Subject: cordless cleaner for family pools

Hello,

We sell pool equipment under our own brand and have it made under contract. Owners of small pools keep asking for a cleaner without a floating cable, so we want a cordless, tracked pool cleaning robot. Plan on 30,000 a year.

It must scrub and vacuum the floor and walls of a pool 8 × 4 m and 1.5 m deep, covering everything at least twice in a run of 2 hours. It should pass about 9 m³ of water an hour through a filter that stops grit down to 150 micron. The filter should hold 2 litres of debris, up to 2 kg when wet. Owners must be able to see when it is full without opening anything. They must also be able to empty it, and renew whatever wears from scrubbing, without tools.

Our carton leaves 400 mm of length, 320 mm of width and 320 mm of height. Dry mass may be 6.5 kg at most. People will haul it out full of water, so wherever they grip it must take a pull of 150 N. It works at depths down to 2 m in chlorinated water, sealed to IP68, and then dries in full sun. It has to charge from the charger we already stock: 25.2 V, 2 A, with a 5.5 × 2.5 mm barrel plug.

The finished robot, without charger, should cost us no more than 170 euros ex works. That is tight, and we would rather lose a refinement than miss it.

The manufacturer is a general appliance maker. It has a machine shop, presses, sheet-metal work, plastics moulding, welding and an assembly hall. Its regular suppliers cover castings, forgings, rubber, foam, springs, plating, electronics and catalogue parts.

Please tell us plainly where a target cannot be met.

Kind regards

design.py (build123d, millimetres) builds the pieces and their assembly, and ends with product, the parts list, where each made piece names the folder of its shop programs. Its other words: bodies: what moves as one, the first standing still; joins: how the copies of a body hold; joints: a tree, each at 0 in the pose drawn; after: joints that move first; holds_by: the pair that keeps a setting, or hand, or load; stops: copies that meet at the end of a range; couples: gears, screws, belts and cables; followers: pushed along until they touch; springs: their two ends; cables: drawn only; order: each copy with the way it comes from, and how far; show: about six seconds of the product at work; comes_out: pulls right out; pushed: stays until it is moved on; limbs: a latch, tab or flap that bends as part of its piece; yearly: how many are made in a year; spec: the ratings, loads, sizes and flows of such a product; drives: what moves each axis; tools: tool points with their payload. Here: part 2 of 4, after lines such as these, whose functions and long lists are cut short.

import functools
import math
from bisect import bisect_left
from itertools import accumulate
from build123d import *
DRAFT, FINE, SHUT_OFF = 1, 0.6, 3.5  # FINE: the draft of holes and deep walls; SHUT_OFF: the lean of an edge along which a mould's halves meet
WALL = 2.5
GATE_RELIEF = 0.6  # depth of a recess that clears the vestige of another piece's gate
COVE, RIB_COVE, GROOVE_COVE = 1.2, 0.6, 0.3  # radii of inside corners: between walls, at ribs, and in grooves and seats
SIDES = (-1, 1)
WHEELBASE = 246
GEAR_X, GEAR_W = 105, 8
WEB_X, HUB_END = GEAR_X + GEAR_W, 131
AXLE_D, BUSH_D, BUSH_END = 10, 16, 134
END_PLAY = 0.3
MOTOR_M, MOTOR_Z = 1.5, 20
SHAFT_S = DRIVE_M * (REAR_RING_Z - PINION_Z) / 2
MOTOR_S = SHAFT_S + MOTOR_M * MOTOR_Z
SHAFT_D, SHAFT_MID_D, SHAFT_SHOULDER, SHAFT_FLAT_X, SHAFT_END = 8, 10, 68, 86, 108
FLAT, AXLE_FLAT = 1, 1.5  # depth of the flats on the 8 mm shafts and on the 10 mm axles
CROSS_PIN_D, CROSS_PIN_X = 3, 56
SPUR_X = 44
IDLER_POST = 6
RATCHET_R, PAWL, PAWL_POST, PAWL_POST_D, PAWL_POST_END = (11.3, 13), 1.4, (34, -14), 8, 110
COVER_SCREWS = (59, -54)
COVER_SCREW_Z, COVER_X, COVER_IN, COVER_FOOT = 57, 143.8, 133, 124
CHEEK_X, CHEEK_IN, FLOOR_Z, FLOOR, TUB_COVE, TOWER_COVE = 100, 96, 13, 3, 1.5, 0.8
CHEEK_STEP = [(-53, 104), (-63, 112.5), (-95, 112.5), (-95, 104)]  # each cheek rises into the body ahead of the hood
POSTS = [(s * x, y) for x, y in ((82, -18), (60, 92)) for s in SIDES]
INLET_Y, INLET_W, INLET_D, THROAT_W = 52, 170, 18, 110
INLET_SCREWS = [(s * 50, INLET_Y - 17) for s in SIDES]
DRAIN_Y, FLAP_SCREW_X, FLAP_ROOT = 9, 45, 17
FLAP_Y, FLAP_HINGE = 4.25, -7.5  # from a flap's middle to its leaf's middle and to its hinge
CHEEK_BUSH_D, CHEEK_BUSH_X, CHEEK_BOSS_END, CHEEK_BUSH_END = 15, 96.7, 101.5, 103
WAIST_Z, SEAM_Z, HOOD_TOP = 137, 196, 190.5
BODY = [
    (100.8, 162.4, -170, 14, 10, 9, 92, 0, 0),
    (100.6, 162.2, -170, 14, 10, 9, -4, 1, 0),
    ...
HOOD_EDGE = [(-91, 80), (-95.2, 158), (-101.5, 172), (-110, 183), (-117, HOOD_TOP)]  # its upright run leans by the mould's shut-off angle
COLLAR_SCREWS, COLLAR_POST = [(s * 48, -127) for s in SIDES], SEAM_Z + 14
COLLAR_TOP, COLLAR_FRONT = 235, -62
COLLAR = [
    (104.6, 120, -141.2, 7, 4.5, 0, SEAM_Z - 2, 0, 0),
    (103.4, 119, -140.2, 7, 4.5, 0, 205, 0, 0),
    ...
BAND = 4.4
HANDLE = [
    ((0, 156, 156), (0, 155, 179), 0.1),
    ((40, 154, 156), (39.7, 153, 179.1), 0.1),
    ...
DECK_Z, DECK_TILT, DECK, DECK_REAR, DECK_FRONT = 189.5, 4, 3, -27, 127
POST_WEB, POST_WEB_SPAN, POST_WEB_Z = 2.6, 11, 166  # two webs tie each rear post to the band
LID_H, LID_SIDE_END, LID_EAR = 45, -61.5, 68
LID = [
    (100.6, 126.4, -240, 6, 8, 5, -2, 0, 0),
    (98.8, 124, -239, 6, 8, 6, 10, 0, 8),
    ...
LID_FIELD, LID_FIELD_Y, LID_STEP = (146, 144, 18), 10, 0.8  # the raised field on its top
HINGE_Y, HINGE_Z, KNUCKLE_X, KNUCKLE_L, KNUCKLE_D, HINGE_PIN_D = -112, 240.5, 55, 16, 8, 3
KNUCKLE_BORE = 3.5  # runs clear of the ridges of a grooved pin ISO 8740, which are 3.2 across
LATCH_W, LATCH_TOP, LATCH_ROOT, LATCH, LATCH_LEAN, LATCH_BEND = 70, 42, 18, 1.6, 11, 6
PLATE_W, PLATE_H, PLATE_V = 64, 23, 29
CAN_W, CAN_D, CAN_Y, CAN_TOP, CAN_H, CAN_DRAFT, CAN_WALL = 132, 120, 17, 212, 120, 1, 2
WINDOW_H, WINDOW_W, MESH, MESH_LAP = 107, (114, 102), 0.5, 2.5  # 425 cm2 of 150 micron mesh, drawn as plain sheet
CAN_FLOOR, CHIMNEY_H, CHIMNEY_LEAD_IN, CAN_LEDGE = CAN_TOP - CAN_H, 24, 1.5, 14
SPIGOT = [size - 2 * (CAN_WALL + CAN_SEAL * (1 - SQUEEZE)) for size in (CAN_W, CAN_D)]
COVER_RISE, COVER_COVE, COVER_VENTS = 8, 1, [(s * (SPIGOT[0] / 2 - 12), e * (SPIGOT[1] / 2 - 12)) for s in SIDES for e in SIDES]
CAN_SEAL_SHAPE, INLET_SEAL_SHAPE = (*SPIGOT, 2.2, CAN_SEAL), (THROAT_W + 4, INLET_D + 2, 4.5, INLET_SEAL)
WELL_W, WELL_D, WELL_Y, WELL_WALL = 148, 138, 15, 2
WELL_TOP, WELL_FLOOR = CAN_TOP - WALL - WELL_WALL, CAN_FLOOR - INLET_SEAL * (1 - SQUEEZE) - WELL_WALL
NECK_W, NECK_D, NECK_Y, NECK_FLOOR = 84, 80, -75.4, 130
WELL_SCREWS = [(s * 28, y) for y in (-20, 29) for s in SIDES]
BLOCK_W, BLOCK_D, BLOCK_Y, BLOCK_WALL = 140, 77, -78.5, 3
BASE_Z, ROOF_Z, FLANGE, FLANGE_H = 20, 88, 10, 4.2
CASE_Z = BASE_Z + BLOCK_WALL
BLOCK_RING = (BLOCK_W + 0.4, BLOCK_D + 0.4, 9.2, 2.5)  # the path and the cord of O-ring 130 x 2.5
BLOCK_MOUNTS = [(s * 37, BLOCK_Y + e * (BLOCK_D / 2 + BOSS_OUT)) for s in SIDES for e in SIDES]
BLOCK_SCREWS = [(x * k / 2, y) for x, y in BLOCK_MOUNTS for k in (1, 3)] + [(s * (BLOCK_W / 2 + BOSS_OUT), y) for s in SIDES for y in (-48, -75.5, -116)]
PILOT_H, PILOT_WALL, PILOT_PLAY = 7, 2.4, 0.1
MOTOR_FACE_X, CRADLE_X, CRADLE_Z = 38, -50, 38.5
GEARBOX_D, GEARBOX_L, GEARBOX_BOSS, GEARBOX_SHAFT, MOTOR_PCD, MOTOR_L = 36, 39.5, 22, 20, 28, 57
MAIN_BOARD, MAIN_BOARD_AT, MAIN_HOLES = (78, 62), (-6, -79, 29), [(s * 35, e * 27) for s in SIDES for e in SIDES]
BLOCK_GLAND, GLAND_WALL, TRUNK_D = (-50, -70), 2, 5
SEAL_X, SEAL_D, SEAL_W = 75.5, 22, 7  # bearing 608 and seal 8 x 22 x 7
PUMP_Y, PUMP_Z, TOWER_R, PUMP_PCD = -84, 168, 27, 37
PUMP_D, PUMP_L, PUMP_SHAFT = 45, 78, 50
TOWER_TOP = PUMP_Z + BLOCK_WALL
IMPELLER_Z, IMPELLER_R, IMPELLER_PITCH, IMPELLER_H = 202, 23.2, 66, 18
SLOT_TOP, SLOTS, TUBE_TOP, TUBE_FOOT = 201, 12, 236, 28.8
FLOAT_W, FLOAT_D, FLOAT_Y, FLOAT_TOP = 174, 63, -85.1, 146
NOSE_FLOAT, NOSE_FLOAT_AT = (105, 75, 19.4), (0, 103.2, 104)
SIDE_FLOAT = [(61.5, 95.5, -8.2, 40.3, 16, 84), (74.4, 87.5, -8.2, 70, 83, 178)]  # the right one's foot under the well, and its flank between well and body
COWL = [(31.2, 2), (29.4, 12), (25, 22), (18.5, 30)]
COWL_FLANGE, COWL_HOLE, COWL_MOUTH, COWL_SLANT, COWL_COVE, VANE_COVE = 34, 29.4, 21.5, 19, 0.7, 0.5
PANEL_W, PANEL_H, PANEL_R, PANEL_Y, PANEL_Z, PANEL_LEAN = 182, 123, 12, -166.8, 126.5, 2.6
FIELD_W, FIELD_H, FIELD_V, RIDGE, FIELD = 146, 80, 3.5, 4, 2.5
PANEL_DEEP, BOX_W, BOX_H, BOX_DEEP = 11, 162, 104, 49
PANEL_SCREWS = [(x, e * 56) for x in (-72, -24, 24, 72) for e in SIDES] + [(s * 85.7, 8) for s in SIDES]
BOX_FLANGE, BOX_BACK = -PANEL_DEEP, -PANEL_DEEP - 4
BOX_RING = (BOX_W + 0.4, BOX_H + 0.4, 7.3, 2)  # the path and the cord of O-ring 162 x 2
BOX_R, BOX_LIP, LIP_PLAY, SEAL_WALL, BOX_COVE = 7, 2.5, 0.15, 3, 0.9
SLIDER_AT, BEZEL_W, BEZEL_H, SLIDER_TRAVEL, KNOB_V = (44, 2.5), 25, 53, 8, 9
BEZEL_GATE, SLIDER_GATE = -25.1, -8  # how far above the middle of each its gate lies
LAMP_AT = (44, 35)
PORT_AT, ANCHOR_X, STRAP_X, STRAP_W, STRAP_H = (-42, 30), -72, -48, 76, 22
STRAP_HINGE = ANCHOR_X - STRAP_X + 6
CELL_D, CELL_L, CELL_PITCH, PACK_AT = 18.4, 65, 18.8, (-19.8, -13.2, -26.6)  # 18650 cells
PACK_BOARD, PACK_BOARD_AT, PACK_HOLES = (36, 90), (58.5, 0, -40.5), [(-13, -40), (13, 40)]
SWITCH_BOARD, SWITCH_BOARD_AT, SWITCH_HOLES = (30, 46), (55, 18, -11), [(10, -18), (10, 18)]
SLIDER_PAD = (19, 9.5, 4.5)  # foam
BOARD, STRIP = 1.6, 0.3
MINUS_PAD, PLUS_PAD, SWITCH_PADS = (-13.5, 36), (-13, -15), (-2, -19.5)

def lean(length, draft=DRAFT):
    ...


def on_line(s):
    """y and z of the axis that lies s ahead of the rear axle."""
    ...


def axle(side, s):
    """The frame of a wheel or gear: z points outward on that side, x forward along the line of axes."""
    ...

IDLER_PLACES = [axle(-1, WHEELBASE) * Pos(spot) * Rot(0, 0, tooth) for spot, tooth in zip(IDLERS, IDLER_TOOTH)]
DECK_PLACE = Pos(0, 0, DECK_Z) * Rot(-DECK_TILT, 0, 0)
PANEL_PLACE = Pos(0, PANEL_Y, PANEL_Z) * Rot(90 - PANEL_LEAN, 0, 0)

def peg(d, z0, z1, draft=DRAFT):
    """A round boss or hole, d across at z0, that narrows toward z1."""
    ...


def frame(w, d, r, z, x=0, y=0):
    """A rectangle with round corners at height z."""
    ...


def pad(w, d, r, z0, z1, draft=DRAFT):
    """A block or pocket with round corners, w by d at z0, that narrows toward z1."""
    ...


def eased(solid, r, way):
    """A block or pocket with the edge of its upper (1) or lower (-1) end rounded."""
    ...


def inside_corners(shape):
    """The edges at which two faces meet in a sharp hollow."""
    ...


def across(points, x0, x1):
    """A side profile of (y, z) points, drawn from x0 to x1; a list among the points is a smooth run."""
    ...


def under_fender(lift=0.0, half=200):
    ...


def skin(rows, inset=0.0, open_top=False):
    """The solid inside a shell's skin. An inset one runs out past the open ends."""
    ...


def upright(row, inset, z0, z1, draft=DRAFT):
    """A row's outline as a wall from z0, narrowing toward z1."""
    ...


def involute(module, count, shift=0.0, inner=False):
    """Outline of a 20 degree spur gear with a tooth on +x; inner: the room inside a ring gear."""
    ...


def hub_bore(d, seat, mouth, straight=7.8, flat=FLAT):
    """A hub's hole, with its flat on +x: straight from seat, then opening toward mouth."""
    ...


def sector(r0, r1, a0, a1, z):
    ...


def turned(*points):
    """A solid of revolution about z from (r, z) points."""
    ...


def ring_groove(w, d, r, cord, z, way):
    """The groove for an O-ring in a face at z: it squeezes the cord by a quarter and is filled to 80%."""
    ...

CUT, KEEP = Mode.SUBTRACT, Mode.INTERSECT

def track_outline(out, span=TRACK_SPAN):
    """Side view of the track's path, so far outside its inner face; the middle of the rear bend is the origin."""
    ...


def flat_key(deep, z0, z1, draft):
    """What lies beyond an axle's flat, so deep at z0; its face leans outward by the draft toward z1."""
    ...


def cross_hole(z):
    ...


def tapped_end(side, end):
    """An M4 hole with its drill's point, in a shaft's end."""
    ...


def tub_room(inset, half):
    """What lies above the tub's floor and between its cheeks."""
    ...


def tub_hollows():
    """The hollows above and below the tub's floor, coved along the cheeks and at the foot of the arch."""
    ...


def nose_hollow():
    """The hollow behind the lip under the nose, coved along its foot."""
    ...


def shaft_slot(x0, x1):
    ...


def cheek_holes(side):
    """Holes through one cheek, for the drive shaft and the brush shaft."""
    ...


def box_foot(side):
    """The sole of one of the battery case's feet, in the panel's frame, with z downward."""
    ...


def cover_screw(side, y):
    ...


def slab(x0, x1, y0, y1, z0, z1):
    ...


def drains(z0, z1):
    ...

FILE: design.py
@functools.cache
def make_chassis():
    """A tub between two cheeks, with an arch over the brush. Its inside is"""
    nose, floor = BODY[1], FLOOR_Z + FLOOR
    above, below = tub_hollows()
    towers = [(x, y, FLOOR_Z + 1 if y < INLET_Y else 80, top, pilot) for places, top, pilot in ((POSTS, WAIST_Z - 1.5, 3.25), (WELL_SCREWS, WELL_FLOOR, 2.95)) for x, y in places]
    soles = [(sole.position, sole) for sole in (PANEL_PLACE * box_foot(side) for side in SIDES)]
    over_brush = tub_room(1.5, 120) & under_fender(-0.2) & slab(-CHEEK_X + 1, CHEEK_X - 1, 128, 200, 0, 200)
    with BuildPart() as chassis:
        add(Solid.extrude(Face(track_outline(3, WHEELBASE)).moved(axle(1, 0) * Pos(0, 0, -CHEEK_X)), (2 * CHEEK_X, 0, 0)))
        add(across([(-93, 60), (130, 60), (134, 130), (-93, 130)], -CHEEK_X, CHEEK_X) & under_fender(-0.2))
        add(across(CHEEK_STEP, -CHEEK_X, CHEEK_X))
        add(slab(-CHEEK_X + 1, CHEEK_X - 1, 100, 200, 88, 106) & upright(nose, 1, 80, 130, 0.6))
        add(slab(-CHEEK_IN - 2, CHEEK_IN + 2, 130, 138, 100, 107.5) & upright(nose, 1.5, 80, 130, 0.6))  # the arch's crown
        add(above, mode=CUT)
        add(over_brush & upright(nose, 1.2, 80, 130, 0.6).cut(nose_hollow()))  # lip under the nose
        add(below, mode=CUT)
        for side in SIDES:
            with Locations(axle(side, 0)):  # stub axle in a ribbed collar
                add(peg(22, CHEEK_X - 1, WEB_X - END_PLAY))
                add(peg(17.4, WEB_X, CHEEK_X), mode=CUT)
                add(peg(AXLE_D + 0.5, CHEEK_X, HUB_END, 0.55))
                add([pad(19, 1.8, 0, CHEEK_X, WEB_X - 1).rotate(Axis.Z, a) for a in (0, 90)])
                add([peg(3.05, HUB_END, CHEEK_X, FINE), flat_key(AXLE_FLAT + 0.02, HUB_END, WEB_X + 5, FINE)], mode=CUT)
            add(peg(CHEEK_BUSH_D + 6, CHEEK_X - 1, CHEEK_BOSS_END).moved(axle(side, WHEELBASE)))
            with Locations(*[cover_screw(side, y) for y in COVER_SCREWS]):
                add(peg(7, CHEEK_X - 1, COVER_FOOT, FINE))
                add([Solid.make_loft([frame(1.8, 22, 0, CHEEK_X - 1), frame(1, 8, 0, COVER_FOOT - 3)], ruled=True).rotate(Axis.Z, a) for a in (0, 90)])
                add(peg(2.5, COVER_FOOT, CHEEK_X + 2, FINE), mode=CUT)
            for z in (20, 88):  # ribs along the cheek
                add(pad(132, 2.2, 0, CHEEK_X - 1, CHEEK_X + 9).moved(Plane((0, 3, z), (0, 1, 0), (side, 0, 0)).location))
            add([*cheek_holes(side), shaft_slot(side * (CHEEK_IN - 1), side * (CHEEK_X + 1))], mode=CUT)
        fillet(inside_corners(chassis).filter_by(lambda e: abs(e.center().X) > CHEEK_X - 0.1 and (e.center().Y > -100 or e.is_closed)), RIB_COVE)  # round the cheeks' ribs and bosses
        with Locations(axle(1, SHAFT_S) * Pos(*PAWL_POST)):
            add(hub_bore(PAWL_POST_D, PAWL_POST_END, CHEEK_X - 1, 2))
            add(peg(2.5, PAWL_POST_END, CHEEK_X, FINE), mode=CUT)
        for side in SIDES:  # the nose float stands on these ribs
            _, y, z = NOSE_FLOAT_AT
            add(pad(2, NOSE_FLOAT[2] - 2, 0, z - 20, z).moved(Pos(side * 30, y - NOSE_FLOAT[2] / 2 + 1)) & tub_room(0.5, 120))
        with Locations(*IDLER_PLACES):
            add(peg(11, CHEEK_X - 1, GEAR_X - 0.8))
            add(peg(IDLER_POST + 0.08, GEAR_X - 0.8, WEB_X - 0.4, 0.55))
            add(peg(3, WEB_X, CHEEK_X), mode=CUT)
        room = tub_room(0.5, 120)
        add([peg(12 + 2 * lean(top - foot, 1.3), foot, top, 1.3).moved(Pos(x, y)) & room for x, y, foot, top, _ in towers])  # for the screws of body and handle, and of the well
        for (x, y, z), sole in soles:  # towers under the battery, whose two screws are reached from below
            add(peg(16, floor - 1.5, z + 2).moved(Pos(x, y)) & slab(-20, 20, -20, 20, 0, 80).moved(sole))
        with Locations(*BLOCK_MOUNTS):
            add(peg(15, floor - 1, BASE_Z))
        fillet(inside_corners(chassis).filter_by(lambda e: abs(e.center().X) < CHEEK_IN - 5 and e.center().Y < 100 and e.length > 20), TOWER_COVE)  # at the towers' roots
        add([hole.moved(Pos(x, y)) for x, y, foot, top, pilot in towers
             for hole in (peg(7 + 2 * lean(top - 18.5 - foot, 1.3), foot - 2, top - 17.5, 1.3), peg(pilot, top + 1.5, top - 15.5, FINE))], mode=CUT)
        for (x, y, z), sole in soles:
            add([peg(11.4, FLOOR_Z - 1, z).moved(Pos(x, y)) & slab(-20, 20, -20, 20, FLOOR, 80).moved(sole), peg(4, z - 5, z + 2, 0).moved(Pos(x, y))], mode=CUT)
        with Locations(*BLOCK_MOUNTS):
            add([peg(9.6, FLOOR_Z, BASE_Z - FLOOR), peg(4.3, FLOOR_Z, BASE_Z, 0)], mode=CUT)
        with Locations(*INLET_SCREWS):
            add(peg(7, floor - 1, floor + 10))
            add(peg(2.45, floor + 10, FLOOR_Z, FINE), mode=CUT)
        with Locations((0, INLET_Y)):
            add(pad(INLET_W, INLET_D, 4, FLOOR_Z, floor + 0.5), mode=CUT)
        add(drains(FLOOR_Z, floor + 0.5), mode=CUT)
    return chassis.part


def behind_hood_edge(gap):
    edge = [(y + gap, z) for y, z in HOOD_EDGE]
    return across([edge[0], [edge[1], edge[2], edge[4]], (-260, HOOD_TOP), (-260, 80)], -150, 150)


def deck_level(drop):
    """All that lies above the deck's top, lowered by drop."""
    return slab(-200, 200, -400, 400, -drop, 200).moved(DECK_PLACE)


@functools.cache
def body_skin(inset):
    return skin(BODY, inset, open_top=True)


@functools.cache
def make_body():
    """Nose, fenders and the flaring filter bay."""
    with BuildPart() as body:
        add(body_skin(0))
        add(body_skin(WALL), mode=CUT)
        add([under_fender(), across(CHEEK_STEP, -150, 150).moved(Pos(0, 0.2, 0.2)), behind_hood_edge(0.3), slab(-200, 200, -300, 300, SEAM_Z, 300)], mode=CUT)
        add(deck_level(DECK) & slab(-200, 200, DECK_REAR - 1, 300, 0, 300), mode=CUT)
        add(deck_level(0.4) & slab(-200, 200, COLLAR_FRONT, 300, 0, 300), mode=CUT)
        add(pad(300, POST_WEB_SPAN + POST_WEB + 1.5, 0, SEAM_Z, POST_WEB_Z - 0.5).moved(Pos(0, POSTS[0][1])), mode=CUT)  # for the handle's webs
        within = body_skin(WALL / 2)
        for x, y in POSTS:  # lugs between the chassis' towers and the handle's posts
            reach = (8 * math.copysign(1, x), 0) if y < INLET_Y else (0, 10)
            add(pad(14 + 2 * abs(reach[0]), 14 + 2 * reach[1], 6, WAIST_Z - 1.5, WAIST_Z + 1.5, 0).moved(Pos(x + reach[0], y + reach[1])) & within)
        with Locations(*POSTS):
            add(peg(4.4, WAIST_Z - 2, WAIST_Z + 2, 0), mode=CUT)
        for x, y in COLLAR_SCREWS:
            add(pad(12, 24, 5, SEAM_Z - 2.2, SEAM_Z - 0.2, 0).moved(Pos(x, y - 6)) & within)
            add(pad(11, 8, 0, SEAM_Z - 1, HOOD_TOP + 0.3).moved(Pos(x, y - 12.6)) & within)
            with Locations((x, y)):
                add(peg(10.4, SEAM_Z - 1, COLLAR_POST))
                add([peg(6.6, SEAM_Z - 3, COLLAR_POST - 2), peg(3.3, SEAM_Z, COLLAR_POST, 0)], mode=CUT)
    return body.part


@functools.cache
def band_stations():
    """Lower edge, upper edge, outward direction and crown of the band, along its right half."""
    flip = lambda r: [-r[0], *r[1:3], -r[3], *r[4:]]
    rows = [[*low, *high, crown] for low, high, crown in HANDLE]
    rows = [flip(rows[1]), *rows, flip(rows[-2])]
    mix = lambda t, a, b, c, d: b + t * (c - a + t * (2 * a - 5 * b + 4 * c - d + t * (3 * (b - c) + d - a))) / 2
    rows = [[mix(t, *v) for v in zip(*rows[k : k + 4])] for k in range(len(rows) - 3) for t in (0, 0.5)] + [rows[-2]]
    ends = [(Vector(r[:3]), Vector(r[3:6])) for r in rows]
    middles = [(a + b) / 2 for a, b in ends]
    runs = [Vector(1, 0, 0), *(b - a for a, b in zip(middles, middles[2:])), Vector(-1, 0, 0)]
    return [(a, b, (b - a).cross(run).normalized(), r[6]) for (a, b), run, r in zip(ends, runs, rows)]


def band_section(low, high, out, crown):
    r, up, long = BAND / 2, (high - low).normalized(), (high - low).length
    middle, turn = (low + high) / 2 + out * crown, 2 * math.atan(2 * crown / long)
    n0, n1 = out * math.cos(turn) - up * math.sin(turn), out * math.cos(turn) + up * math.sin(turn)
    t0, t1 = up * math.cos(turn) + out * math.sin(turn), up * math.cos(turn) - out * math.sin(turn)
    bow = lambda way: Edge.make_bezier(low + n0 * r * way, middle + out * (crown + r * way * (2 - math.cos(turn))), high + n1 * r * way)
    cap = lambda at, n, t: Edge.make_bezier(at + n * r, at + n * r + t * r * 1.2, at - n * r + t * r * 1.2, at - n * r)
    return Wire([bow(1), cap(high, n1, t1), bow(-1), cap(low, n0, -t0)])


def band_plan(z0, z1):
    """What the band's front half encloses."""
    right = [(high.X, high.Y) for _, high, _, _ in band_stations() if high.Y > -70]
    points = [(-x, y) for x, y in right[:0:-1]] + right
    edge = Edge.make_spline([(x, y, z0) for x, y in points])
    return Solid.extrude(Face(Wire([edge, Edge.make_line(edge @ 1, edge @ 0)])), (0, 0, z1 - z0))


@functools.cache
def make_handle():
    """The band round the nose that rises to the bridge, and the deck on which the lid shuts."""
    right = [band_section(*station) for station in band_stations()]
    left = [band_section(*(Vector(-v.X, v.Y, v.Z) for v in station[:3]), station[3]) for station in band_stations()]
    half = Solid.make_loft([*left[2:0:-1], *right, *left[-2:-4:-1]]).split(Plane.YZ)
    with BuildPart(mode=Mode.PRIVATE) as deck:
        add(slab(-120, 120, DECK_REAR, DECK_FRONT, -DECK, 0))
        add([slab(x, x + 44, DECK_FRONT - 1, 170, -DECK, 0) for x in (-122, 78)])
        rim = upright(LID[0], WALL + 0.9, -1, 6, 14).cut(upright(LID[0], WALL + 4.9, -2, 7, -5))
        add(rim & slab(-120, 120, DECK_REAR + 1, 200, -2, 20))  # guides the lid
        with Locations(*[Pos(s * 59, DECK_FRONT - 1.6, -1.5) * Rot(DECK_TILT, 0, 0) for s in SIDES]):
            add(pad(42, 2.6, 0, 0, -13.5))
    with BuildPart() as handle:
        add([half, half.mirror(Plane.YZ)])
        add(deck.part.moved(DECK_PLACE) & band_plan(150, 220))
        for x, y in POSTS[:2]:
            webs = [pad(30, POST_WEB, 0, DECK_Z + 0.5, POST_WEB_Z, FINE).moved(Pos(x + math.copysign(16, x), y + e * POST_WEB_SPAN / 2)) for e in SIDES]
            add([web & band_plan(150, 220) for web in webs])
        with Locations((0, WELL_Y - 20)):
            add(pad(WELL_W + 2.2, WELL_D + 42.2, 11, 210, 170), mode=CUT)
        bores = []
        for x, y in POSTS:
            top = DECK_Z - y * math.tan(math.radians(DECK_TILT))
            add(peg(12.6 + 2 * lean(top + 4 - WAIST_Z, 0.7), top + 4, WAIST_Z + 1.5, 0.7).moved(Pos(x, y)).cut(deck_level(1)))
            bores += [peg(8.2 + 2 * lean(top + 4 - WAIST_Z, 0.7), top + 8, WAIST_Z + 4.5, 0.7).moved(Pos(x, y)), peg(4.3, WAIST_Z, WAIST_Z + 5, 0).moved(Pos(x, y))]
        add(bores, mode=CUT)
    return handle.part


def hinge_axis(x):
    """The lid's hinge, with z along +x."""
    return Plane((x, HINGE_Y, HINGE_Z), (0, 1, 0), (1, 0, 0)).location


def collar_front(back=0.0):
    return across([(COLLAR_FRONT - back, 180), (COLLAR_FRONT - back - 0.9, 250), (200, 250), (200, 180)], -150, 150)


@functools.cache
def make_collar():
    """The grey hump behind the lid; it carries the cowl and the lid's hinge."""
    under, within = COLLAR_TOP - WALL, skin(COLLAR, WALL / 2)
    with BuildPart() as collar:
        add(skin(COLLAR))
        add(skin(COLLAR, WALL), mode=CUT)
        add([collar_front(0.3), slab(-150, 150, -200, 200, 100, SEAM_Z)], mode=CUT)
        with Locations((0, PUMP_Y)):
            add(peg(2 * COWL_FLANGE + 2, COLLAR_TOP, under, 0))
            add(turned((0, under - 1), (COWL_HOLE, under - 1), (COWL_HOLE, COLLAR_TOP - 0.6), (COWL_HOLE + 0.6, COLLAR_TOP), (0, COLLAR_TOP)), mode=CUT)
            add(pad(3.5, 4, 0, under - 1, COLLAR_TOP, 0).moved(Pos(0, -COWL_HOLE)), mode=CUT)  # for the cowl's key
        for x, y in COLLAR_SCREWS:
            add(peg(6.5, COLLAR_TOP, COLLAR_POST, FINE).moved(Pos(x, y)) & within)
            add(peg(2.45, COLLAR_POST, COLLAR_TOP - 5, FINE).moved(Pos(x, y)), mode=CUT)
        for x in hinge_lugs():  # lugs for the lid's pins
            r = KNUCKLE_D / 2 - 0.5
            lug = across([(HINGE_Y - r - 0.4, under + 1), [(HINGE_Y - r, HINGE_Z), (HINGE_Y, HINGE_Z + r), (HINGE_Y + r, HINGE_Z)], (HINGE_Y + r + 0.4, under + 1)], x - 2, x + 2)
            add(lug & pad(3.2, 12, 0, under, HINGE_Z + 5, 0.8).moved(Pos(x, HINGE_Y)))
            add(peg(HINGE_PIN_D - 0.06, -2, 2, 0).moved(hinge_axis(x)), mode=CUT)
    return collar.part


def hinge_lugs():
    return [s * KNUCKLE_X + e * (KNUCKLE_L / 2 + 2.1) for s in SIDES for e in SIDES]


def latch_bay(inset):
    """The flat seat of the latch on the lid's nose, in the deck's frame."""
    side_view = Plane((0, DECK_FRONT + 0.8 - inset, 0), (1, 0, 0), (0, -1, 0)).location
    half, top = LATCH_W / 2 + 3 - inset, LATCH_TOP + 1 - inset
    with BuildSketch(mode=Mode.PRIVATE) as outline:
        Polygon((-half - 1, -3 - inset), (half + 1, -3 - inset), (half, top), (-half, top), align=None)
        fillet(outline.vertices().group_by(Axis.Y)[-1], 13 - inset)
    return Solid.extrude(outline.sketch.face().moved(side_view * Rot(LATCH_LEAN, 0, 0)), (0, -45, 0))


def lid_field(inset):
    w, d, r = LID_FIELD
    return pad(w - 3 * inset, d - 3 * inset, r - inset, LID_H - inset - 1.8, LID_H - inset + LID_STEP, 30).moved(Pos(0, LID_FIELD_Y))


def lid_cuts():
    """What is cut from the lid's skin at the rear: the sides beside its two ears, and the notch for the cowl."""
    hinge, pump = ((DECK_PLACE.inverse() * Pos(0, y, HINGE_Z)).position for y in (HINGE_Y, PUMP_Y))
    cuts = [slab(-150, 150, -300, hinge.Y + 5, -20, 80), peg(2 * COWL_FLANGE + 2, LID_H + 4, 30).moved(Pos(0, pump.Y)), slab(-COWL_FLANGE + 1, COWL_FLANGE - 1, -200, pump.Y, 0, 80)]
    return hinge, pump, cuts + beside_ears()


def beside_ears():
    return [across([(LID_SIDE_END, -10), (LID_SIDE_END + 0.9, 60), (-300, 60), (-300, -10)], s * LID_EAR, s * 150) for s in SIDES]


@functools.cache
def make_lid():
    """The clear dome over the canister, in the deck's frame."""
    hinge, pump, cuts = lid_cuts()
    with BuildPart() as lid:
        add([skin(LID), latch_bay(0), lid_field(0)])
        add([skin(LID, WALL), latch_bay(WALL), lid_field(WALL)], mode=CUT)
        add(turned((COWL_FLANGE - 2, LID_H - 1), (COWL_FLANGE - 2, LID_H + 1.5), (COWL_FLANGE + 3, LID_H + 1.5), (COWL_FLANGE + 4.6, LID_H - 1)).moved(Pos(0, pump.Y)))
        add([*cuts, slab(-150, 150, -300, 200, -20, 0), slab(-60, 60, DECK_FRONT + 0.4, 200, -5, 5)], mode=CUT)
        r, (_, y, z) = KNUCKLE_D / 2, hinge
        for s in SIDES:  # knuckles
            x0, x1 = s * KNUCKLE_X - KNUCKLE_L / 2, s * KNUCKLE_X + KNUCKLE_L / 2
            add([peg(KNUCKLE_D - 0.6, x0, x1, 0).moved(Plane((0, y, z), (0, 1, 0), (1, 0, 0)).location), slab(x0, x1, y, y + r + 3, LID_H - WALL, LID_H)])
            add(peg(KNUCKLE_BORE, x0, x1, 0).moved(Plane((0, y, z), (0, 1, 0), (1, 0, 0)).location), mode=CUT)
    return lid.part


LATCH_PLACE = DECK_PLACE * Plane((0, DECK_FRONT + 0.8, 0), (-1, 0, 0), (0, 1, 0)).location * Rot(-LATCH_LEAN, 0, 0)


def make_latch():
    """A clear tongue, welded to the lid's nose above LATCH_ROOT; its hook catches under the deck. y is up, z forward."""
    half, catch = LATCH_W / 2, -0.1 - DECK
    with BuildPart() as latch:
        with BuildSketch(Plane.XY.offset(0.5)) as tongue:
            Polygon((-half + 8, -10), (half - 8, -10), (half, 4), (half, LATCH_TOP), (-half, LATCH_TOP), (-half, 4), align=None)
            fillet(tongue.vertices().group_by(Axis.Y)[-1], 12)
            fillet(tongue.vertices().group_by(Axis.Y)[0], 5)
        extrude(amount=LATCH)
        with Locations((0, (LATCH_ROOT + LATCH_TOP) / 2 - 2)):
            add(pad(LATCH_W - 12, LATCH_TOP - LATCH_ROOT - 4, 4, 0, 1, 0))
        add(across([(catch, 1), (catch - 0.1, -3), (catch - 1, -3), (catch - 6, 1)], -13, 13))
        with Locations((0, -7.5)):
            add(pad(34, 2.4, 1, 2, 8))  # finger lip
        with Locations((0, PLATE_V)):
            add(peg(5, LATCH + 0.5, LATCH + 0.5 - GATE_RELIEF, 45), mode=CUT)  # takes the plate's gate
    return latch.part


def make_front_plate():
    with BuildPart() as plate:
        with BuildSketch() as outline:
            Trapezoid(PLATE_W + 3, PLATE_H, 83)
            fillet(outline.vertices().group_by(Axis.Y)[-1], 10)
            fillet(outline.vertices().group_by(Axis.Y)[0], 1.5)
        extrude(amount=1.6, taper=5)
    return plate.part


def cowl_mouth(drop=0.0):
    """All that lies above the cowl's slanted mouth."""
    return slab(-60, 60, -60, 60, -drop, 60).moved(Pos(0, 0, COWL_MOUTH) * Rot(COWL_SLANT, 0, 0))


def within_cowl():
    return turned((0, -1), (TOWER_R + 1, -1), *[(r - 1.4, z) for r, z in COWL[1:]], (12, 33), (0, 33))


def make_cowl():
    """Turns the jet up and back. Its keyed spigot snaps into the collar, and its vanes keep the outlet tube down."""
    bore, spigot = TOWER_R + 0.2, COWL_HOLE - 0.1
    with BuildPart() as cowl:
        with BuildSketch(Plane.XZ):
            with BuildLine():
                Polyline(COWL[0], (COWL_FLANGE - 0.7, 2), (COWL_FLANGE, 1), (COWL_FLANGE, 0), (spigot, 0), (spigot, -WALL - 0.05), (spigot + 0.5, -WALL - 0.4), (spigot - 0.4, -6), (bore + 0.4, -6), (bore + 0.15, -5.4), (bore, 2))
                Spline((bore, 2), *[(r - 3.3, z - 0.8) for r, z in COWL[1:]], (11, 32), tangents=((-0.03, 1), (-1, 0.5)))
                Line((11, 32), (12.5, 34.4))
                Spline(*COWL, (12.5, 34.4))
            make_face()
        revolve(axis=Axis.Z)
        fillet(inside_corners(cowl).filter_by_position(Axis.Z, -1, 3), COWL_COVE)  # on both sides of the flange
        add(pad(3, 3, 0, 0, -WALL - 0.4, 0).moved(Pos(0, -COWL_HOLE)))  # key
        within = within_cowl()
        with Locations((0, 0, TUBE_TOP - COLLAR_TOP + 0.7)):  # guard vanes
            add([pad(70, 2, 0, 31, 0, 0.6).moved(Pos(0, y)) & within for y in (-15, -5, 5, 15)] + [pad(2, 70, 0, 31, 0, 0.6) & within])
        add(cowl_mouth(), mode=CUT)
        fillet(inside_corners(cowl).filter_by_position(Axis.Z, 3, 40).sort_by(SortBy.LENGTH)[:-2], VANE_COVE)  # but for the front vane's two acute corners
    return cowl.part


def tube_slot():
    """An intake slot, open at the foot; it follows the flare of the tube."""
    level = lambda r, z, half: sector(20, r + 0.05, -half, half, z).outer_wire()
    return Solid.make_loft([level(TUBE_FOOT, TOWER_TOP - 3, 10.5), level(TOWER_R, SLOT_TOP, 9.5)], ruled=True)


def make_outlet_tube():
    """Stands on the pump's tower on twelve flaring legs; water enters from the well between them, under the impeller."""
    bore = TOWER_R - WALL
    with BuildPart() as tube:
        with BuildSketch(Plane.XZ):
            Polygon((bore + 0.5, TOWER_TOP), (TOWER_R + 0.12, TOWER_TOP), (TOWER_R + 0.12, TOWER_TOP - 2.6), (TOWER_R + 0.45, TOWER_TOP - 3), (TUBE_FOOT, TOWER_TOP - 3),
                    (TOWER_R, SLOT_TOP), (TOWER_R - 0.45, TUBE_TOP - 0.5), (TOWER_R - 0.9, TUBE_TOP), (bore - 0.5, TUBE_TOP), align=None)
        revolve(axis=Axis.Z)
        with PolarLocations(0, SLOTS, 180 / SLOTS):
            add(tube_slot(), mode=CUT)
    return tube.part


def blade_twist(r0, r1, a0, a1):
    """A sector screwed up the impeller's hub as a left-hand helix, cut off at the blade's two edges; the upper cut leans by the shut-off angle."""
    turn = 360 * IMPELLER_H / IMPELLER_PITCH
    screw = Solid.extrude_linear_with_rotation(sector(r0, r1, a0, a1, 0), (0, 0, 0), (0, 0, IMPELLER_H), turn)
    beyond = slab(0, 60, 0, 60, -30, 10).moved(Pos(0, 0, IMPELLER_H) * Rot(0, 0, turn + 8.5) * Rot(SHUT_OFF, 0, 0))
    return (screw & Solid.extrude(sector(1, 40, 8.5, turn + 22, -1), (0, 0, 30)).cut(beyond)).mirror(Plane.XZ).moved(Pos(0, 0, IMPELLER_Z))


def make_impeller():
    """A three-bladed propeller on the pump shaft's flat. Turning anticlockwise from above at 2800 rpm, it lifts about 9 m3/h"""
    top = PUMP_Z + PUMP_SHAFT
    with BuildPart() as impeller:
        add(peg(14.6, IMPELLER_Z, top + 2.5))
        with PolarLocations(0, 3):
            add(blade_twist(6.5, IMPELLER_R, 0, 17))
            add(blade_twist(6.2, 9, 8, 125) & peg(15.6, top + 2.5, IMPELLER_Z - 1))  # under each blade the hub's draft runs the other way
        add(hub_bore(SHAFT_D + 0.1, top, IMPELLER_Z, 3), mode=CUT)
        add(peg(3.3, top, top + 3, 0), mode=CUT)
        chamfer(impeller.faces().sort_by(Axis.Z)[0].inner_wires()[0].edges(), 0.4)
    return impeller.part


# ---------------------------------------------------------------- water path


def canister_shape(inset, z0=CAN_FLOOR, z1=CAN_TOP):
    less = 2 * inset + 2 * lean(CAN_TOP - z1, CAN_DRAFT)
    return pad(CAN_W - less, CAN_D - less, 7 - inset, z1, z0, CAN_DRAFT).moved(Pos(0, CAN_Y))


def window_place(k):
    """Middle of a window on the canister's inner face, with z inward."""
    z = CAN_TOP - CAN_H / 2 - 1
    reach = (CAN_W if k % 2 else CAN_D) / 2 - CAN_WALL - lean(CAN_TOP - z, CAN_DRAFT)
    return Pos(0, CAN_Y, z) * Rot(0, 0, 90 * k) * Pos(0, reach, 0) * Rot(90 - CAN_DRAFT, 0, 0)


def windows(k):
    wide = WINDOW_W[k % 2] - 2 * MESH_LAP
    return [pad(wide / 2 - 2, WINDOW_H, 3, -CAN_WALL - 0.1, 0.1, 4).moved(window_place(k) * Pos(s * (wide / 4 + 1), 0)) for s in SIDES]


def mesh_place(k):
    return window_place(k) * Pos(0, 0, -MESH)


def meshes():
    return [mesh_panel(WINDOW_W[k % 2]).moved(mesh_place(k)) for k in range(4)]


def make_canister():
    """A basket of 2 litres outside, moulded over its four meshes and lifted by the ledges of its rim; the inlet channel plugs into the chimney in its floor."""
    floor = CAN_FLOOR
    with BuildPart() as can:
        add(canister_shape(0))
        with Locations((0, CAN_Y)):
            add(pad(CAN_W + 2 * CAN_LEDGE, CAN_D + 8, 13, CAN_TOP - WALL, CAN_TOP, 0))
        add(canister_shape(CAN_WALL, floor + CAN_WALL), mode=CUT)
        add([hole for k in range(4) for hole in windows(k)] + meshes(), mode=CUT)
        with Locations((0, INLET_Y)):
            add(pad(THROAT_W + 9, INLET_D + 7, 6, floor + 1, floor + CHIMNEY_H))
            add(pad(THROAT_W + 4.8, INLET_D + 2.8, 4.4, floor, floor + CHIMNEY_H + 1), mode=CUT)
        chamfer(can.faces().sort_by(Axis.Z)[0].inner_wires()[0].edges(), CHIMNEY_LEAD_IN)
        with Locations(*[(s * FLAP_SCREW_X, INLET_Y - FLAP_ROOT) for s in SIDES]):
            add([peg(7, floor + 1, floor + CHIMNEY_H), pad(2, 4, 0, floor + 1, floor + CHIMNEY_H - 1).moved(Pos(0, 4))])
            add(peg(2.45, floor + CHIMNEY_H, floor + 4, FINE), mode=CUT)
    return can.part


def mesh_panel(wide):
    with BuildPart() as panel:
        with BuildSketch():
            RectangleRounded(wide, WINDOW_H + 2 * MESH_LAP, 4)
        extrude(amount=MESH)
    return panel.part


def make_end_mesh():
    return mesh_panel(WINDOW_W[0])


def make_side_mesh():
    return mesh_panel(WINDOW_W[1])


def foam_frame(w, d, r, size):
    """A frame of square section round an opening."""
    with BuildPart() as seal:
        with BuildSketch():
            RectangleRounded(w + 2 * size, d + 2 * size, r + size)
            RectangleRounded(w, d, r, mode=CUT)
        extrude(amount=size)
    return seal.part


def make_canister_seal():
    """Stuck round the cover's spigot; the canister's wall squeezes it."""
    return foam_frame(*CAN_SEAL_SHAPE)


def make_inlet_seal():
    """Soft open-cell foam round the inlet, between the floors of well and canister."""
    return foam_frame(*INLET_SEAL_SHAPE)


def make_canister_cover():
    """Clear; its seal holds it in the canister, and it is peeled off by its tab. The rib on top ends 1 mm under the shut lid."""
    rise, (w, d) = COVER_RISE, SPIGOT
    with BuildPart() as cover:
        add([pad(CAN_W + 8, CAN_D + 8, 11, 0, 2, 0), pad(44, 24, 6, 0, 2, 0).moved(Pos(0, CAN_D / 2 + 2))])
        add([pad(w + 0.1, d + 0.1, 2.25, 0, -7, FINE), eased(pad(w - 0.4, d - 0.4, 5, 2, rise, 20), COVER_COVE + 2, 1)])
        fillet(inside_corners(cover), COVER_COVE)
        room = Solid.make_loft([frame(w - less, d - less, r, z) for less, r, z in ((4.2, 1.2, -7), (4.4, 1.2, 1), (8.2, 2, rise - 2))], ruled=True)
        add(eased(room, COVER_COVE, 1), mode=CUT)
        rib = pad(70, 2.6, 1, rise - 1, 40, 1).moved(Pos(0, CAN_Y, CAN_TOP)).cut(deck_level(WALL + 1 - LID_H - LID_STEP))
        add(rib.moved(Pos(0, -CAN_Y, -CAN_TOP)))
        fillet(inside_corners(cover), RIB_COVE)
        with Locations(*COVER_VENTS):  # let the air out as it sinks; running, the pump draws water in through them
            add(peg(1.5, rise - 2, rise, 0), mode=CUT)
    return cover.part


def well_shape(inset):
    """A tub that steps over the motor block and the brush's arch, and a neck behind it round the outlet tube."""
    low, shelf, k = WELL_FLOOR + inset, ROOF_Z + 0.5 + inset, 0.45 * inset
    above = across([(-130, shelf), (-40 + k, shelf), (-36 + k, low), (75 - k, low), (95 - k, low + 24), (95, 300), (-130, 300)], -150, 150)
    tub = pad(WELL_W - 2 * inset, WELL_D - 2 * inset, 10 - inset, WELL_TOP, 70, FINE).moved(Pos(0, WELL_Y)) & above
    return tub + pad(NECK_W - 2 * inset, NECK_D - 2 * inset, 20 - inset, WELL_TOP, NECK_FLOOR + inset, FINE).moved(Pos(0, NECK_Y))


DRAIN_SCREWS = [(s * FLAP_SCREW_X, DRAIN_Y - FLAP_ROOT) for s in SIDES]


def make_filter_well():
    """All that the pump draws must come through the inlet and the mesh. Out of the water, it empties through the flap under its floor."""
    floor = WELL_FLOOR + WELL_WALL
    with BuildPart() as well:
        add(well_shape(0))
        add([well_shape(WELL_WALL), *drains(WELL_FLOOR, floor + 0.5)], mode=CUT)
        add(pad(THROAT_W + 5.4, INLET_D + 3.4, 6, WELL_FLOOR, floor, 0).moved(Pos(0, INLET_Y)), mode=CUT)
        add(peg(2 * TOWER_R + 1.3, NECK_FLOOR, NECK_FLOOR + WELL_WALL, 0).moved(Pos(0, PUMP_Y)), mode=CUT)
        with Locations(*DRAIN_SCREWS):
            add(peg(6.5, floor - 1, WELL_FLOOR + 7))
            add(peg(2.4, WELL_FLOOR, WELL_FLOOR + 7, FINE), mode=CUT)
        with Locations(*WELL_SCREWS):
            add(peg(4, WELL_FLOOR, floor, 0), mode=CUT)
    return well.part


def make_well_roof():
    """Welded on the well; the canister's rim lies on it."""
    with BuildPart() as roof:
        for inset, amount in ((0, WELL_WALL), (WELL_WALL + 0.1, -1)):
            with BuildSketch(Plane.XY.offset(WELL_TOP)):
                for w, d, r, y in ((WELL_W, WELL_D, 10, WELL_Y), (NECK_W, NECK_D, 20, NECK_Y)):
                    with Locations((0, y)):
                        RectangleRounded(w - 2 * inset, d - 2 * inset, r - inset)
            extrude(amount=amount)
        add(pad(CAN_W + 1, CAN_D + 1, 7.5, WELL_TOP - 1, WELL_TOP + WELL_WALL, 0).moved(Pos(0, CAN_Y)), mode=CUT)
        add(peg(2 * TOWER_R + 0.5, WELL_TOP - 1, WELL_TOP + WELL_WALL, 0).moved(Pos(0, PUMP_Y)), mode=CUT)
    return roof.part

def make_flap():
    """A check valve for inlet and drain: a root bar, a thin hinge and a leaf."""
    with BuildPart() as flap:
        with BuildSketch():
            RectangleRounded(THROAT_W + 8, FLAP_ROOT + 16.5, 3)
        extrude(amount=1)
        with Locations((0, FLAP_Y - FLAP_ROOT)):
            add(pad(THROAT_W + 4, 7, 1, 0.5, 2.5))
        with Locations((0, FLAP_Y)):
            add(pad(THROAT_W + 4, 21, 2, 0.5, 2))
        with Locations(*[(s * FLAP_SCREW_X, FLAP_Y - FLAP_ROOT) for s in SIDES]):
            add(peg(3.2, 0, 3, 0), mode=CUT)
    return flap.part


def inlet_shape(inset, z0=FLOOR_Z + FLOOR, z1=CAN_FLOOR + 8):
    level = lambda z, w, d: frame(w + 4.4 - 2 * inset, d + 4.4 - 2 * inset, 6.2 - inset, z)
    return Solid.make_loft([level(z0, INLET_W, INLET_D), level(58, THROAT_W + 1.2, INLET_D - 1), level(z1, THROAT_W - 0.2, INLET_D - 2.1)], ruled=True)


def make_inlet_channel():
    foot = FLOOR_Z + FLOOR
    with BuildPart() as channel:
        add(inlet_shape(0))
        for x, y in INLET_SCREWS:
            add(pad(10, 14, 4, foot + 10, foot + 12.5, 0).moved(Pos(x, y - INLET_Y + 2)))
            add(peg(3.3, foot + 9, foot + 13, 0).moved(Pos(x, y - INLET_Y)), mode=CUT)
        add(inlet_shape(2.2), mode=CUT)
    return channel.part


def make_float():
    """Closed-cell foam round the pump's tower, under the well's neck; the cable's gland stands in one of its notches."""
    with BuildPart() as foam:
        with BuildSketch(Plane.XY.offset(ROOF_Z)):
            with Locations((0, FLOAT_Y)):
                RectangleRounded(FLOAT_W, FLOAT_D, 8)
            with Locations((0, PUMP_Y)):
                Circle(TOWER_R + 0.1, mode=CUT)
            with Locations(*[(s * BLOCK_GLAND[0], BLOCK_GLAND[1] + 12) for s in SIDES]):
                SlotOverall(48, 24, 90, mode=CUT)
        extrude(amount=FLOAT_TOP - ROOF_Z)
        add(peg(2 * TOWER_R + 5, ROOF_Z, ROOF_Z + 3, 45).moved(Pos(0, PUMP_Y)), mode=CUT)  # clears the tower's root
        add(slab(-NECK_W / 2 - 1, NECK_W / 2 + 1, -150, 0, NECK_FLOOR - 0.2, FLOAT_TOP), mode=CUT)
    return foam.part


def make_right_float():
    """Closed-cell foam that stands on the tub's floor, shut in by cheek, rear tower, inlet channel and well. It leaves the drain's flap free"""
    foot, flank = [slab(*box) for box in SIDE_FLOAT]
    with BuildPart() as foam:
        add(foot)
        chamfer(foam.edges().filter_by(Axis.Y).group_by(Axis.Z)[0], 2)  # clears the cove along the cheek
        add(flank)
    return foam.part


def make_left_float():
    return mirror(make_right_float(), Plane.YZ)


def make_nose_float():
    """Closed-cell foam on two ribs of the brush's arch, shut in by the front towers, well, body and deck."""
    wide, high, thick = NOSE_FLOAT
    with BuildPart() as foam:
        with BuildSketch():
            half = [(wide / 2 + 0.7, 0), (wide / 2 + 0.7, 22), (wide / 2, 26), (wide / 2, high)]
            Polygon(*half, *[(-x, y) for x, y in half[::-1]], align=None)
        extrude(amount=thick)
    return foam.part


# ---------------------------------------------------------------- motor block


def block_shape(inset, z0=CASE_Z):
    return eased(pad(BLOCK_W - 2 * inset, BLOCK_D - 2 * inset, 9 - inset, z0, ROOF_Z - inset, 0.6), max(BLOCK_WALL - inset, COVE), 1).moved(Pos(0, BLOCK_Y))


def tower_shape(inset):
    r, top = TOWER_R - inset, TOWER_TOP - inset
    return eased(turned((0, ROOF_Z - 5), (r + 0.85, ROOF_Z - 5), (r, top - 3), (r, top), (0, top)), COVE if inset else RIB_COVE, 1).moved(Pos(0, PUMP_Y))


def block_flange(z0, z1, draft=0):
    return pad(BLOCK_W + 2 * FLANGE, BLOCK_D + 2 * FLANGE, 9, z0, z1, draft).moved(Pos(0, BLOCK_Y))


def seal_seat(z0, z1):
    """The seat of a seal 8 x 22 x 7, and of the bearing 608 that the seal's rubber case shuts in, with its lead-in at z1."""
    r, mouth = SEAL_D / 2 - 0.04, SEAL_D / 2 + 0.4
    return turned((0, z0), (r, z0), (r, z1 - 0.8), (mouth, z1), (0, z1))


PUMP_SCREWS = [(s * PUMP_PCD / 2, PUMP_Y) for s in SIDES]
SEAL_END = SEAL_X + SEAL_W + 0.8


@functools.cache
def make_motor_case():
    """Open below; the drive shaft leaves through both ends, the pump's through the tower's roof."""
    with BuildPart() as case:
        add([block_shape(0), tower_shape(0), block_flange(CASE_Z, CASE_Z + FLANGE_H, DRAFT)])
        for side in SIDES:
            add(peg(SEAL_D + 6.6, BLOCK_W / 2 - 2, SEAL_END).moved(axle(side, SHAFT_S)))
        add([block_shape(BLOCK_WALL), tower_shape(BLOCK_WALL)], mode=CUT)
        fillet(inside_corners(case), COVE)
        for places, pilot, deep in ((BLOCK_MOUNTS, 3.25, 14.5), (BLOCK_SCREWS, 2.9, 11)):
            spots = []
            for x, y in places:
                inward = Vector(0, BLOCK_Y) - Vector(x, y) if abs(x) > BLOCK_W / 2 else Vector(0, BLOCK_Y - y)
                spots.append(Plane((x, y, CASE_Z), (inward.X, inward.Y * (y < BLOCK_Y or not inward.X)), (0, 0, 1)).location)
            with Locations(*spots):
                add([peg(8, 1, deep + 2.5, FINE), pad(7, 2.2, 0, 1, deep).moved(Pos(5.5, 0))])
                add(peg(pilot, 0, deep, FINE), mode=CUT)
        add([block_shape(BLOCK_WALL), ring_groove(*BLOCK_RING, CASE_Z, 1).moved(Pos(0, BLOCK_Y))], mode=CUT)
        with Locations((MOTOR_FACE_X + GEARBOX_SHAFT + 5.2, on_line(MOTOR_S)[0])):  # keeps the motor's gear on its shaft
            add(pad(10, 2.8, 0, ROOF_Z - 1, 48, FINE))
        for side in SIDES:
            with Locations(axle(side, SHAFT_S)):
                add([seal_seat(SHAFT_SHOULDER + 0.2, SEAL_END), peg(17, SHAFT_SHOULDER + 1, BLOCK_W / 2 - 5, 0)], mode=CUT)
        with Locations((0, PUMP_Y)):
            add(peg(SEAL_D + 5.4, TOWER_TOP, TOWER_TOP + SEAL_W + 0.8))
            fillet(inside_corners(case).group_by(Axis.Z)[-1], RIB_COVE)
            add([seal_seat(TOWER_TOP, TOWER_TOP + SEAL_W + 0.8), peg(17.1, PUMP_Z, TOWER_TOP, 0)], mode=CUT)
        with Locations(*PUMP_SCREWS):
            add([peg(4.3, PUMP_Z, TOWER_TOP, 0), peg(6.5, TOWER_TOP, TOWER_TOP - 0.75, 0)], mode=CUT)  # an O-ring 4 x 1 under each head
        with Locations(BLOCK_GLAND):
            add([peg(12.2, ROOF_Z, ROOF_Z - BLOCK_WALL, 0), peg(24, ROOF_Z - GLAND_WALL, ROOF_Z - BLOCK_WALL, 0)], mode=CUT)
    return case.part


def motor_screws():
    return [axle(1, MOTOR_S) * Rot(0, 0, a) * Pos(MOTOR_PCD / 2, 0, MOTOR_FACE_X + 3) for a in range(45, 360, 90)]


def make_motor_base():
    """Shuts the motor case, and carries the traction motor and the main board. Its rim centres it in the case and keeps it flat on the O-ring."""
    top = BASE_Z + BLOCK_WALL
    (y, z), r = on_line(MOTOR_S), GEARBOX_D / 2 + 0.2
    with BuildPart() as base:
        add(block_flange(BASE_Z, top))
        w, d, corner = (size - 2 * (BLOCK_WALL + PILOT_PLAY) for size in (BLOCK_W, BLOCK_D, 18))
        with Locations((0, BLOCK_Y)):
            add([pad(w, d, corner / 2, top, top + PILOT_H - 1), pad(w - 0.21, d - 0.21, corner / 2 - 0.1, top + PILOT_H - 1, top + PILOT_H, 35)])
            add(pad(w - 2 * PILOT_WALL, d - 2 * PILOT_WALL, corner / 2 - PILOT_WALL, top + PILOT_H, top), mode=CUT)
        add(across([(y - r - 0.2, CRADLE_Z), [(y - r, z), (y, z + r), (y + r, z)], (y + r + 0.2, CRADLE_Z)], MOTOR_FACE_X, MOTOR_FACE_X + 3))
        add(Solid.make_loft([frame(3.5, 2 * r + 0.8, 0, top - 1, MOTOR_FACE_X + 1.5, y), frame(3, 2 * r + 0.4, 0, CRADLE_Z, MOTOR_FACE_X + 1.5, y)], ruled=True))
        add(pad(3, 20, 0, top - 1, CRADLE_Z - 0.1).moved(Pos(CRADLE_X, y)))
        for e in SIDES:
            add(Solid.make_loft([frame(22, 2.4, 0, top - 1, MOTOR_FACE_X + 12, y + e * 14), frame(3, 1.9, 0, z - 19, MOTOR_FACE_X + 2.5, y + e * 14)], ruled=True))
        with Locations(axle(1, MOTOR_S)):
            add([peg(GEARBOX_BOSS + 0.1, MOTOR_FACE_X, MOTOR_FACE_X + 3, 0), peg(GEARBOX_D + 0.1, CRADLE_X - 3, CRADLE_X + 3, 0)], mode=CUT)
        with Locations(*motor_screws()):
            add(peg(3.3, 0, -3, 0), mode=CUT)
        with Locations(*[(MAIN_BOARD_AT[0] + x, MAIN_BOARD_AT[1] + y) for x, y in MAIN_HOLES]):
            add(peg(6, top - 1, MAIN_BOARD_AT[2]))
            add(peg(2.4, MAIN_BOARD_AT[2], BASE_Z + 2, FINE), mode=CUT)
        with Locations(*BLOCK_MOUNTS, *BLOCK_SCREWS):
            add(peg(4.2, BASE_Z, top, 0), mode=CUT)
    return base.part


def spur_gear(turn):
    with BuildPart() as gear:
        extrude(involute(MOTOR_M, MOTOR_Z).moved(Pos(0, 0, SPUR_X) * Rot(0, 0, turn)), GEAR_W)
        add(turned((7.8, SPUR_X + GEAR_W), (7.9, SPUR_X + 3), (10.4, SPUR_X + 3), (10.5, SPUR_X + GEAR_W)), mode=CUT)
    return gear.part


def make_motor_gear():
    """Pushed on the gear motor's flat; a rib of the case keeps it there."""
    with BuildPart() as gear:
        add(spur_gear(180 / MOTOR_Z))
        add(peg(14, SPUR_X + GEAR_W, MOTOR_FACE_X + GEARBOX_SHAFT))
        add(hub_bore(SHAFT_D - 0.06, SPUR_X, SPUR_X + 20), mode=CUT)
    return gear.part


def make_shaft_gear():
    """Pinned to the drive shaft."""
    with BuildPart() as gear:
        add(spur_gear(0))
        add(peg(15.6, SPUR_X + GEAR_W, CROSS_PIN_X + 4.5))
        add(hub_bore(SHAFT_MID_D + 0.1, SPUR_X, SPUR_X + 20, flat=0), mode=CUT)
        add(peg(CROSS_PIN_D - 0.05, -10, 10, 0).moved(Pos(0, 0, CROSS_PIN_X) * Rot(90, 0, 0)), mode=CUT)
    return gear.part


def make_drive_shaft():
    r, mid = SHAFT_D / 2 - 0.005, SHAFT_MID_D / 2
    half = [(r - 0.5, SHAFT_END), (r, SHAFT_END - 1.2), (r, SHAFT_SHOULDER), (mid - 0.4, SHAFT_SHOULDER), (mid, SHAFT_SHOULDER - 0.4)]
    with BuildPart() as shaft:
        with BuildSketch(Plane.XZ):
            Polygon((0, SHAFT_END), *half, *[(x, -z) for x, z in half[::-1]], (0, -SHAFT_END), align=None)
        revolve(axis=Axis.Z)
        for s in SIDES:
            add([tapped_end(s, SHAFT_END), slab(SHAFT_D / 2 - FLAT, 9, -9, 9, *sorted((s * SHAFT_FLAT_X, s * SHAFT_END)))], mode=CUT)
        add(cross_hole(CROSS_PIN_X), mode=CUT)
    return shaft.part


def bare_board(size, holes, leads=()):
    with BuildPart() as board:
        with BuildSketch():
            RectangleRounded(*size, 2)
            with Locations(*holes):
                Circle(1.6, mode=CUT)
            for point in leads:
                with Locations(point):
                    Circle(0.8, mode=CUT)
        extrude(amount=BOARD)
    return board.part


def make_main_board():
    return bare_board(MAIN_BOARD, MAIN_HOLES)


# ---------------------------------------------------------------- battery block: x across, y up, z out of the rear panel


def make_pack_board():
    return bare_board(PACK_BOARD, PACK_HOLES, (PLUS_PAD, MINUS_PAD))


def make_switch_board():
    return bare_board(SWITCH_BOARD, SWITCH_HOLES)


def panel_face(inset):
    """The pillow that rises from the panel's edge to the ridge round its field."""
    rings = [frame(PANEL_W - 0.4 - 2 * inset, PANEL_H - 0.4 - 2 * inset, PANEL_R - inset, -1 - inset), frame(PANEL_W - 3.4 - 2 * inset, PANEL_H - 3.4 - 2 * inset, PANEL_R - 1 - inset, 0.8 - inset),
             frame(FIELD_W + 8, FIELD_H + 10, 9, RIDGE - inset, 0, FIELD_V)]
    return Solid.make_loft([frame(PANEL_W - 2 * inset, PANEL_H - 2 * inset, PANEL_R + 0.2 - inset, -PANEL_DEEP - inset), *rings], ruled=True)


def lip_outline(more=0.0):
    """The inner wall of the O-ring's groove, which rises as a lip into the panel."""
    w, d, r, cord = BOX_RING
    return w - 1.3 * cord + 2 * more, d - 1.3 * cord + 2 * more, r - 0.65 * cord + more


SLIDER_FLOOR = FIELD - 6.6
PORT_FLOOR = FIELD - 6.5


@functools.cache
def make_rear_panel():
    """The battery case's lid. Its back is"""
    with BuildPart() as panel:
        add(panel_face(0))
        add(panel_face(WALL), mode=CUT)
        within = panel_face(WALL / 2)
        w, d, r = lip_outline(LIP_PLAY)
        more = SEAL_WALL + lean(PANEL_DEEP + 4, FINE)
        add(pad(w + 2 * more, d + 2 * more, r + more, 4, -PANEL_DEEP, FINE).cut(pad(w, d, r, -PANEL_DEEP, 4, FINE)) & within)  # sealing wall, which the case's lip centres
        fillet(inside_corners(panel), RIB_COVE)
        with Locations((0, FIELD_V)):
            add(pad(FIELD_W + 5, FIELD_H + 5, 7, RIDGE - 1, FIELD - WALL, 45))
            add(pad(FIELD_W + 1, FIELD_H + 1, 5, RIDGE + 0.1, FIELD, 50), mode=CUT)
        add([peg(6.5, 4, -PANEL_DEEP).moved(Pos(x, y)) & within for x, y in PANEL_SCREWS])
        with Locations((2, FIELD_V + FIELD_H / 2 + 4.5)):
            add(pad(32, 3, 1.4, RIDGE - 1, RIDGE + 1, 10))
        with Locations(SLIDER_AT):
            add(pad(BEZEL_W + 5, BEZEL_H + 5, 11, FIELD - 1, FIELD - 4, 0))
            add(pad(BEZEL_W + 1, BEZEL_H + 1, 9, FIELD - 3, SLIDER_FLOOR - 2))
            add([pad(BEZEL_W + 0.2, BEZEL_H + 0.2, 9, FIELD + 1, FIELD - 1.5, 0), pad(BEZEL_W - 4, BEZEL_H - 4, 7, FIELD - 1.5, SLIDER_FLOOR)], mode=CUT)
            add(peg(2.8, FIELD - 1.5, FIELD - 1.5 - GATE_RELIEF, 20).moved(Pos(0, BEZEL_GATE)), mode=CUT)  # takes the bezel's gate
            with Locations((BEZEL_W / 2 - 3 + GATE_RELIEF, KNOB_V + SLIDER_GATE - SLIDER_TRAVEL / 2)):
                add(pad(2, SLIDER_TRAVEL + 5, 0.9, FIELD - 1.5, FIELD - 4), mode=CUT)  # the slider's gate runs in this groove
        with Locations(LAMP_AT):
            add(pad(6, 2.6, 1.2, FIELD + 1, FIELD - 4, 0), mode=CUT)
        with Locations(PORT_AT):
            add(peg(23, RIDGE, PORT_FLOOR - 2))
            add([peg(18, RIDGE + 1, PORT_FLOOR), peg(12.2, PORT_FLOOR, PORT_FLOOR - 3, 0) & slab(-9, 9, -5.6, 5.6, -20, 20)], mode=CUT)
        with Locations((ANCHOR_X, PORT_AT[1])):
            add(peg(8.6, RIDGE, RIDGE - 9))
            add(peg(4, RIDGE, RIDGE - 7, 0), mode=CUT)
        with Locations(*[(SWITCH_BOARD_AT[0] + x, SWITCH_BOARD_AT[1] + y) for x, y in SWITCH_HOLES]):
            add(peg(6.4, FIELD - 1, SWITCH_BOARD_AT[2] + BOARD))
            add(peg(2.45, SWITCH_BOARD_AT[2], FIELD - 3, FINE), mode=CUT)
        with Locations(*[(PACK_AT[0] + x, PACK_AT[1]) for x in (-35, 25)]):  # ribs that hold the pack
            add(pad(1.6, CELL_L + 4, 0, FIELD - 1, PACK_AT[2] + CELL_PITCH + 1.2))
        fillet([e for e in inside_corners(panel) for z in (FIELD - WALL, FIELD - 4) if abs(e.center().Z - z) < 0.01], RIB_COVE)  # at the roots of ribs and bosses
        with Locations(*PANEL_SCREWS):
            add(peg(2.45, -PANEL_DEEP, -1.3, FINE), mode=CUT)
    return panel.part


def make_slider_bezel():
    with BuildPart() as bezel:
        with BuildSketch():
            RectangleRounded(BEZEL_W, BEZEL_H, 8.9)
        extrude(amount=2.4)
        chamfer(bezel.faces().sort_by(Axis.Z)[-1].edges(), 0.6)
        level = lambda more, z: frame(13.4 + more, 13.4 + SLIDER_TRAVEL + more, 6.6 + more / 2, z, 0, KNOB_V - SLIDER_TRAVEL / 2)
        add(Solid.make_loft([level(0, 0), level(0.1, 0.8), level(6, 2.4)], ruled=True), mode=CUT)
    return bezel.part


def make_slider():
    """Up is off. The magnet is potted in its back; a foam pad under it gives the 6 N of friction that keep it set."""
    with BuildPart() as slider:
        with BuildSketch():
            with Locations((0, -SLIDER_TRAVEL / 2 - 1)):
                RectangleRounded(BEZEL_W - 4.7, BEZEL_H - SLIDER_TRAVEL - 4.5, 6.8)
        extrude(amount=-2)
        with BuildSketch(Plane.XZ):
            Polygon((0, 0), (6.3, 0), (6, 2.2), (4, 2.9), (0, 3.1), align=None)
        revolve(axis=Axis.Z)
        add(peg(10, -2, -4.4))
        add(peg(6.1, -4.4, -0.9, 0), mode=CUT)
    return slider.part


def make_slider_pad():
    """Presses the slider against its bezel"""
    outside, hole, thick = SLIDER_PAD
    with BuildPart() as foam:
        with BuildSketch():
            Circle(outside / 2)
            Circle(hole / 2, mode=CUT)
        extrude(amount=thick)
    return foam.part


def make_light_pipe():
    with BuildPart() as pipe:
        add([pad(5.9, 2.5, 1.15, FIELD, FIELD - WALL, 0), pad(8, 3.6, 1, FIELD - WALL, FIELD - 4.5, 0), pad(4, 3.2, 1, FIELD - 4.5, SWITCH_BOARD_AT[2] + BOARD + 1.6)])
    return pipe.part


def make_port_cover():
    """A rubber strap: a stud at one end, the socket's plug in the middle and a ribbed tab."""
    with BuildPart() as cover:
        with BuildSketch():
            RectangleRounded(STRAP_W, STRAP_H, 4)
        extrude(amount=2.6)
        fillet(cover.faces().sort_by(Axis.Z)[-1].edges(), 0.9)
        with Locations(*[(STRAP_W / 2 - x, 0) for x in (4, 8, 12)]):
            add(pad(1.8, STRAP_H - 5, 0.8, 2, 3.5, 10))
        with Locations((STRAP_HINGE, 0, 2.6)):
            Box(2, STRAP_H, 1.6, mode=CUT)  # hinge
        with Locations((PORT_AT[0] - STRAP_X, 0)):
            add(turned((6.5, 0), (9.3, 0), (9.3, -3.2), (8.4, -4.2), (7, -4.2)))
        with Locations((ANCHOR_X - STRAP_X, 0)):
            add(turned((0, 0), (2.3, 0), (2.3, -5.2), (1.5, -6.2), (0, -6.2)))
    return cover.part


def box_shape(inset):
    return eased(pad(BOX_W - 2 * inset, BOX_H - 2 * inset, BOX_R - inset, BOX_FLANGE, -BOX_DEEP + inset), COVE + WALL - inset, -1)


def foot_holes():
    """In each foot, the screw's pilot hole and a pocket behind it."""
    holes = [peg(2.9, 1, -11.6, FINE), pad(3.6, 10, 0.8, 1, -11.6).moved(Pos(0, 8.8))]
    return [hole.moved(box_foot(side)) for side in SIDES for hole in holes]
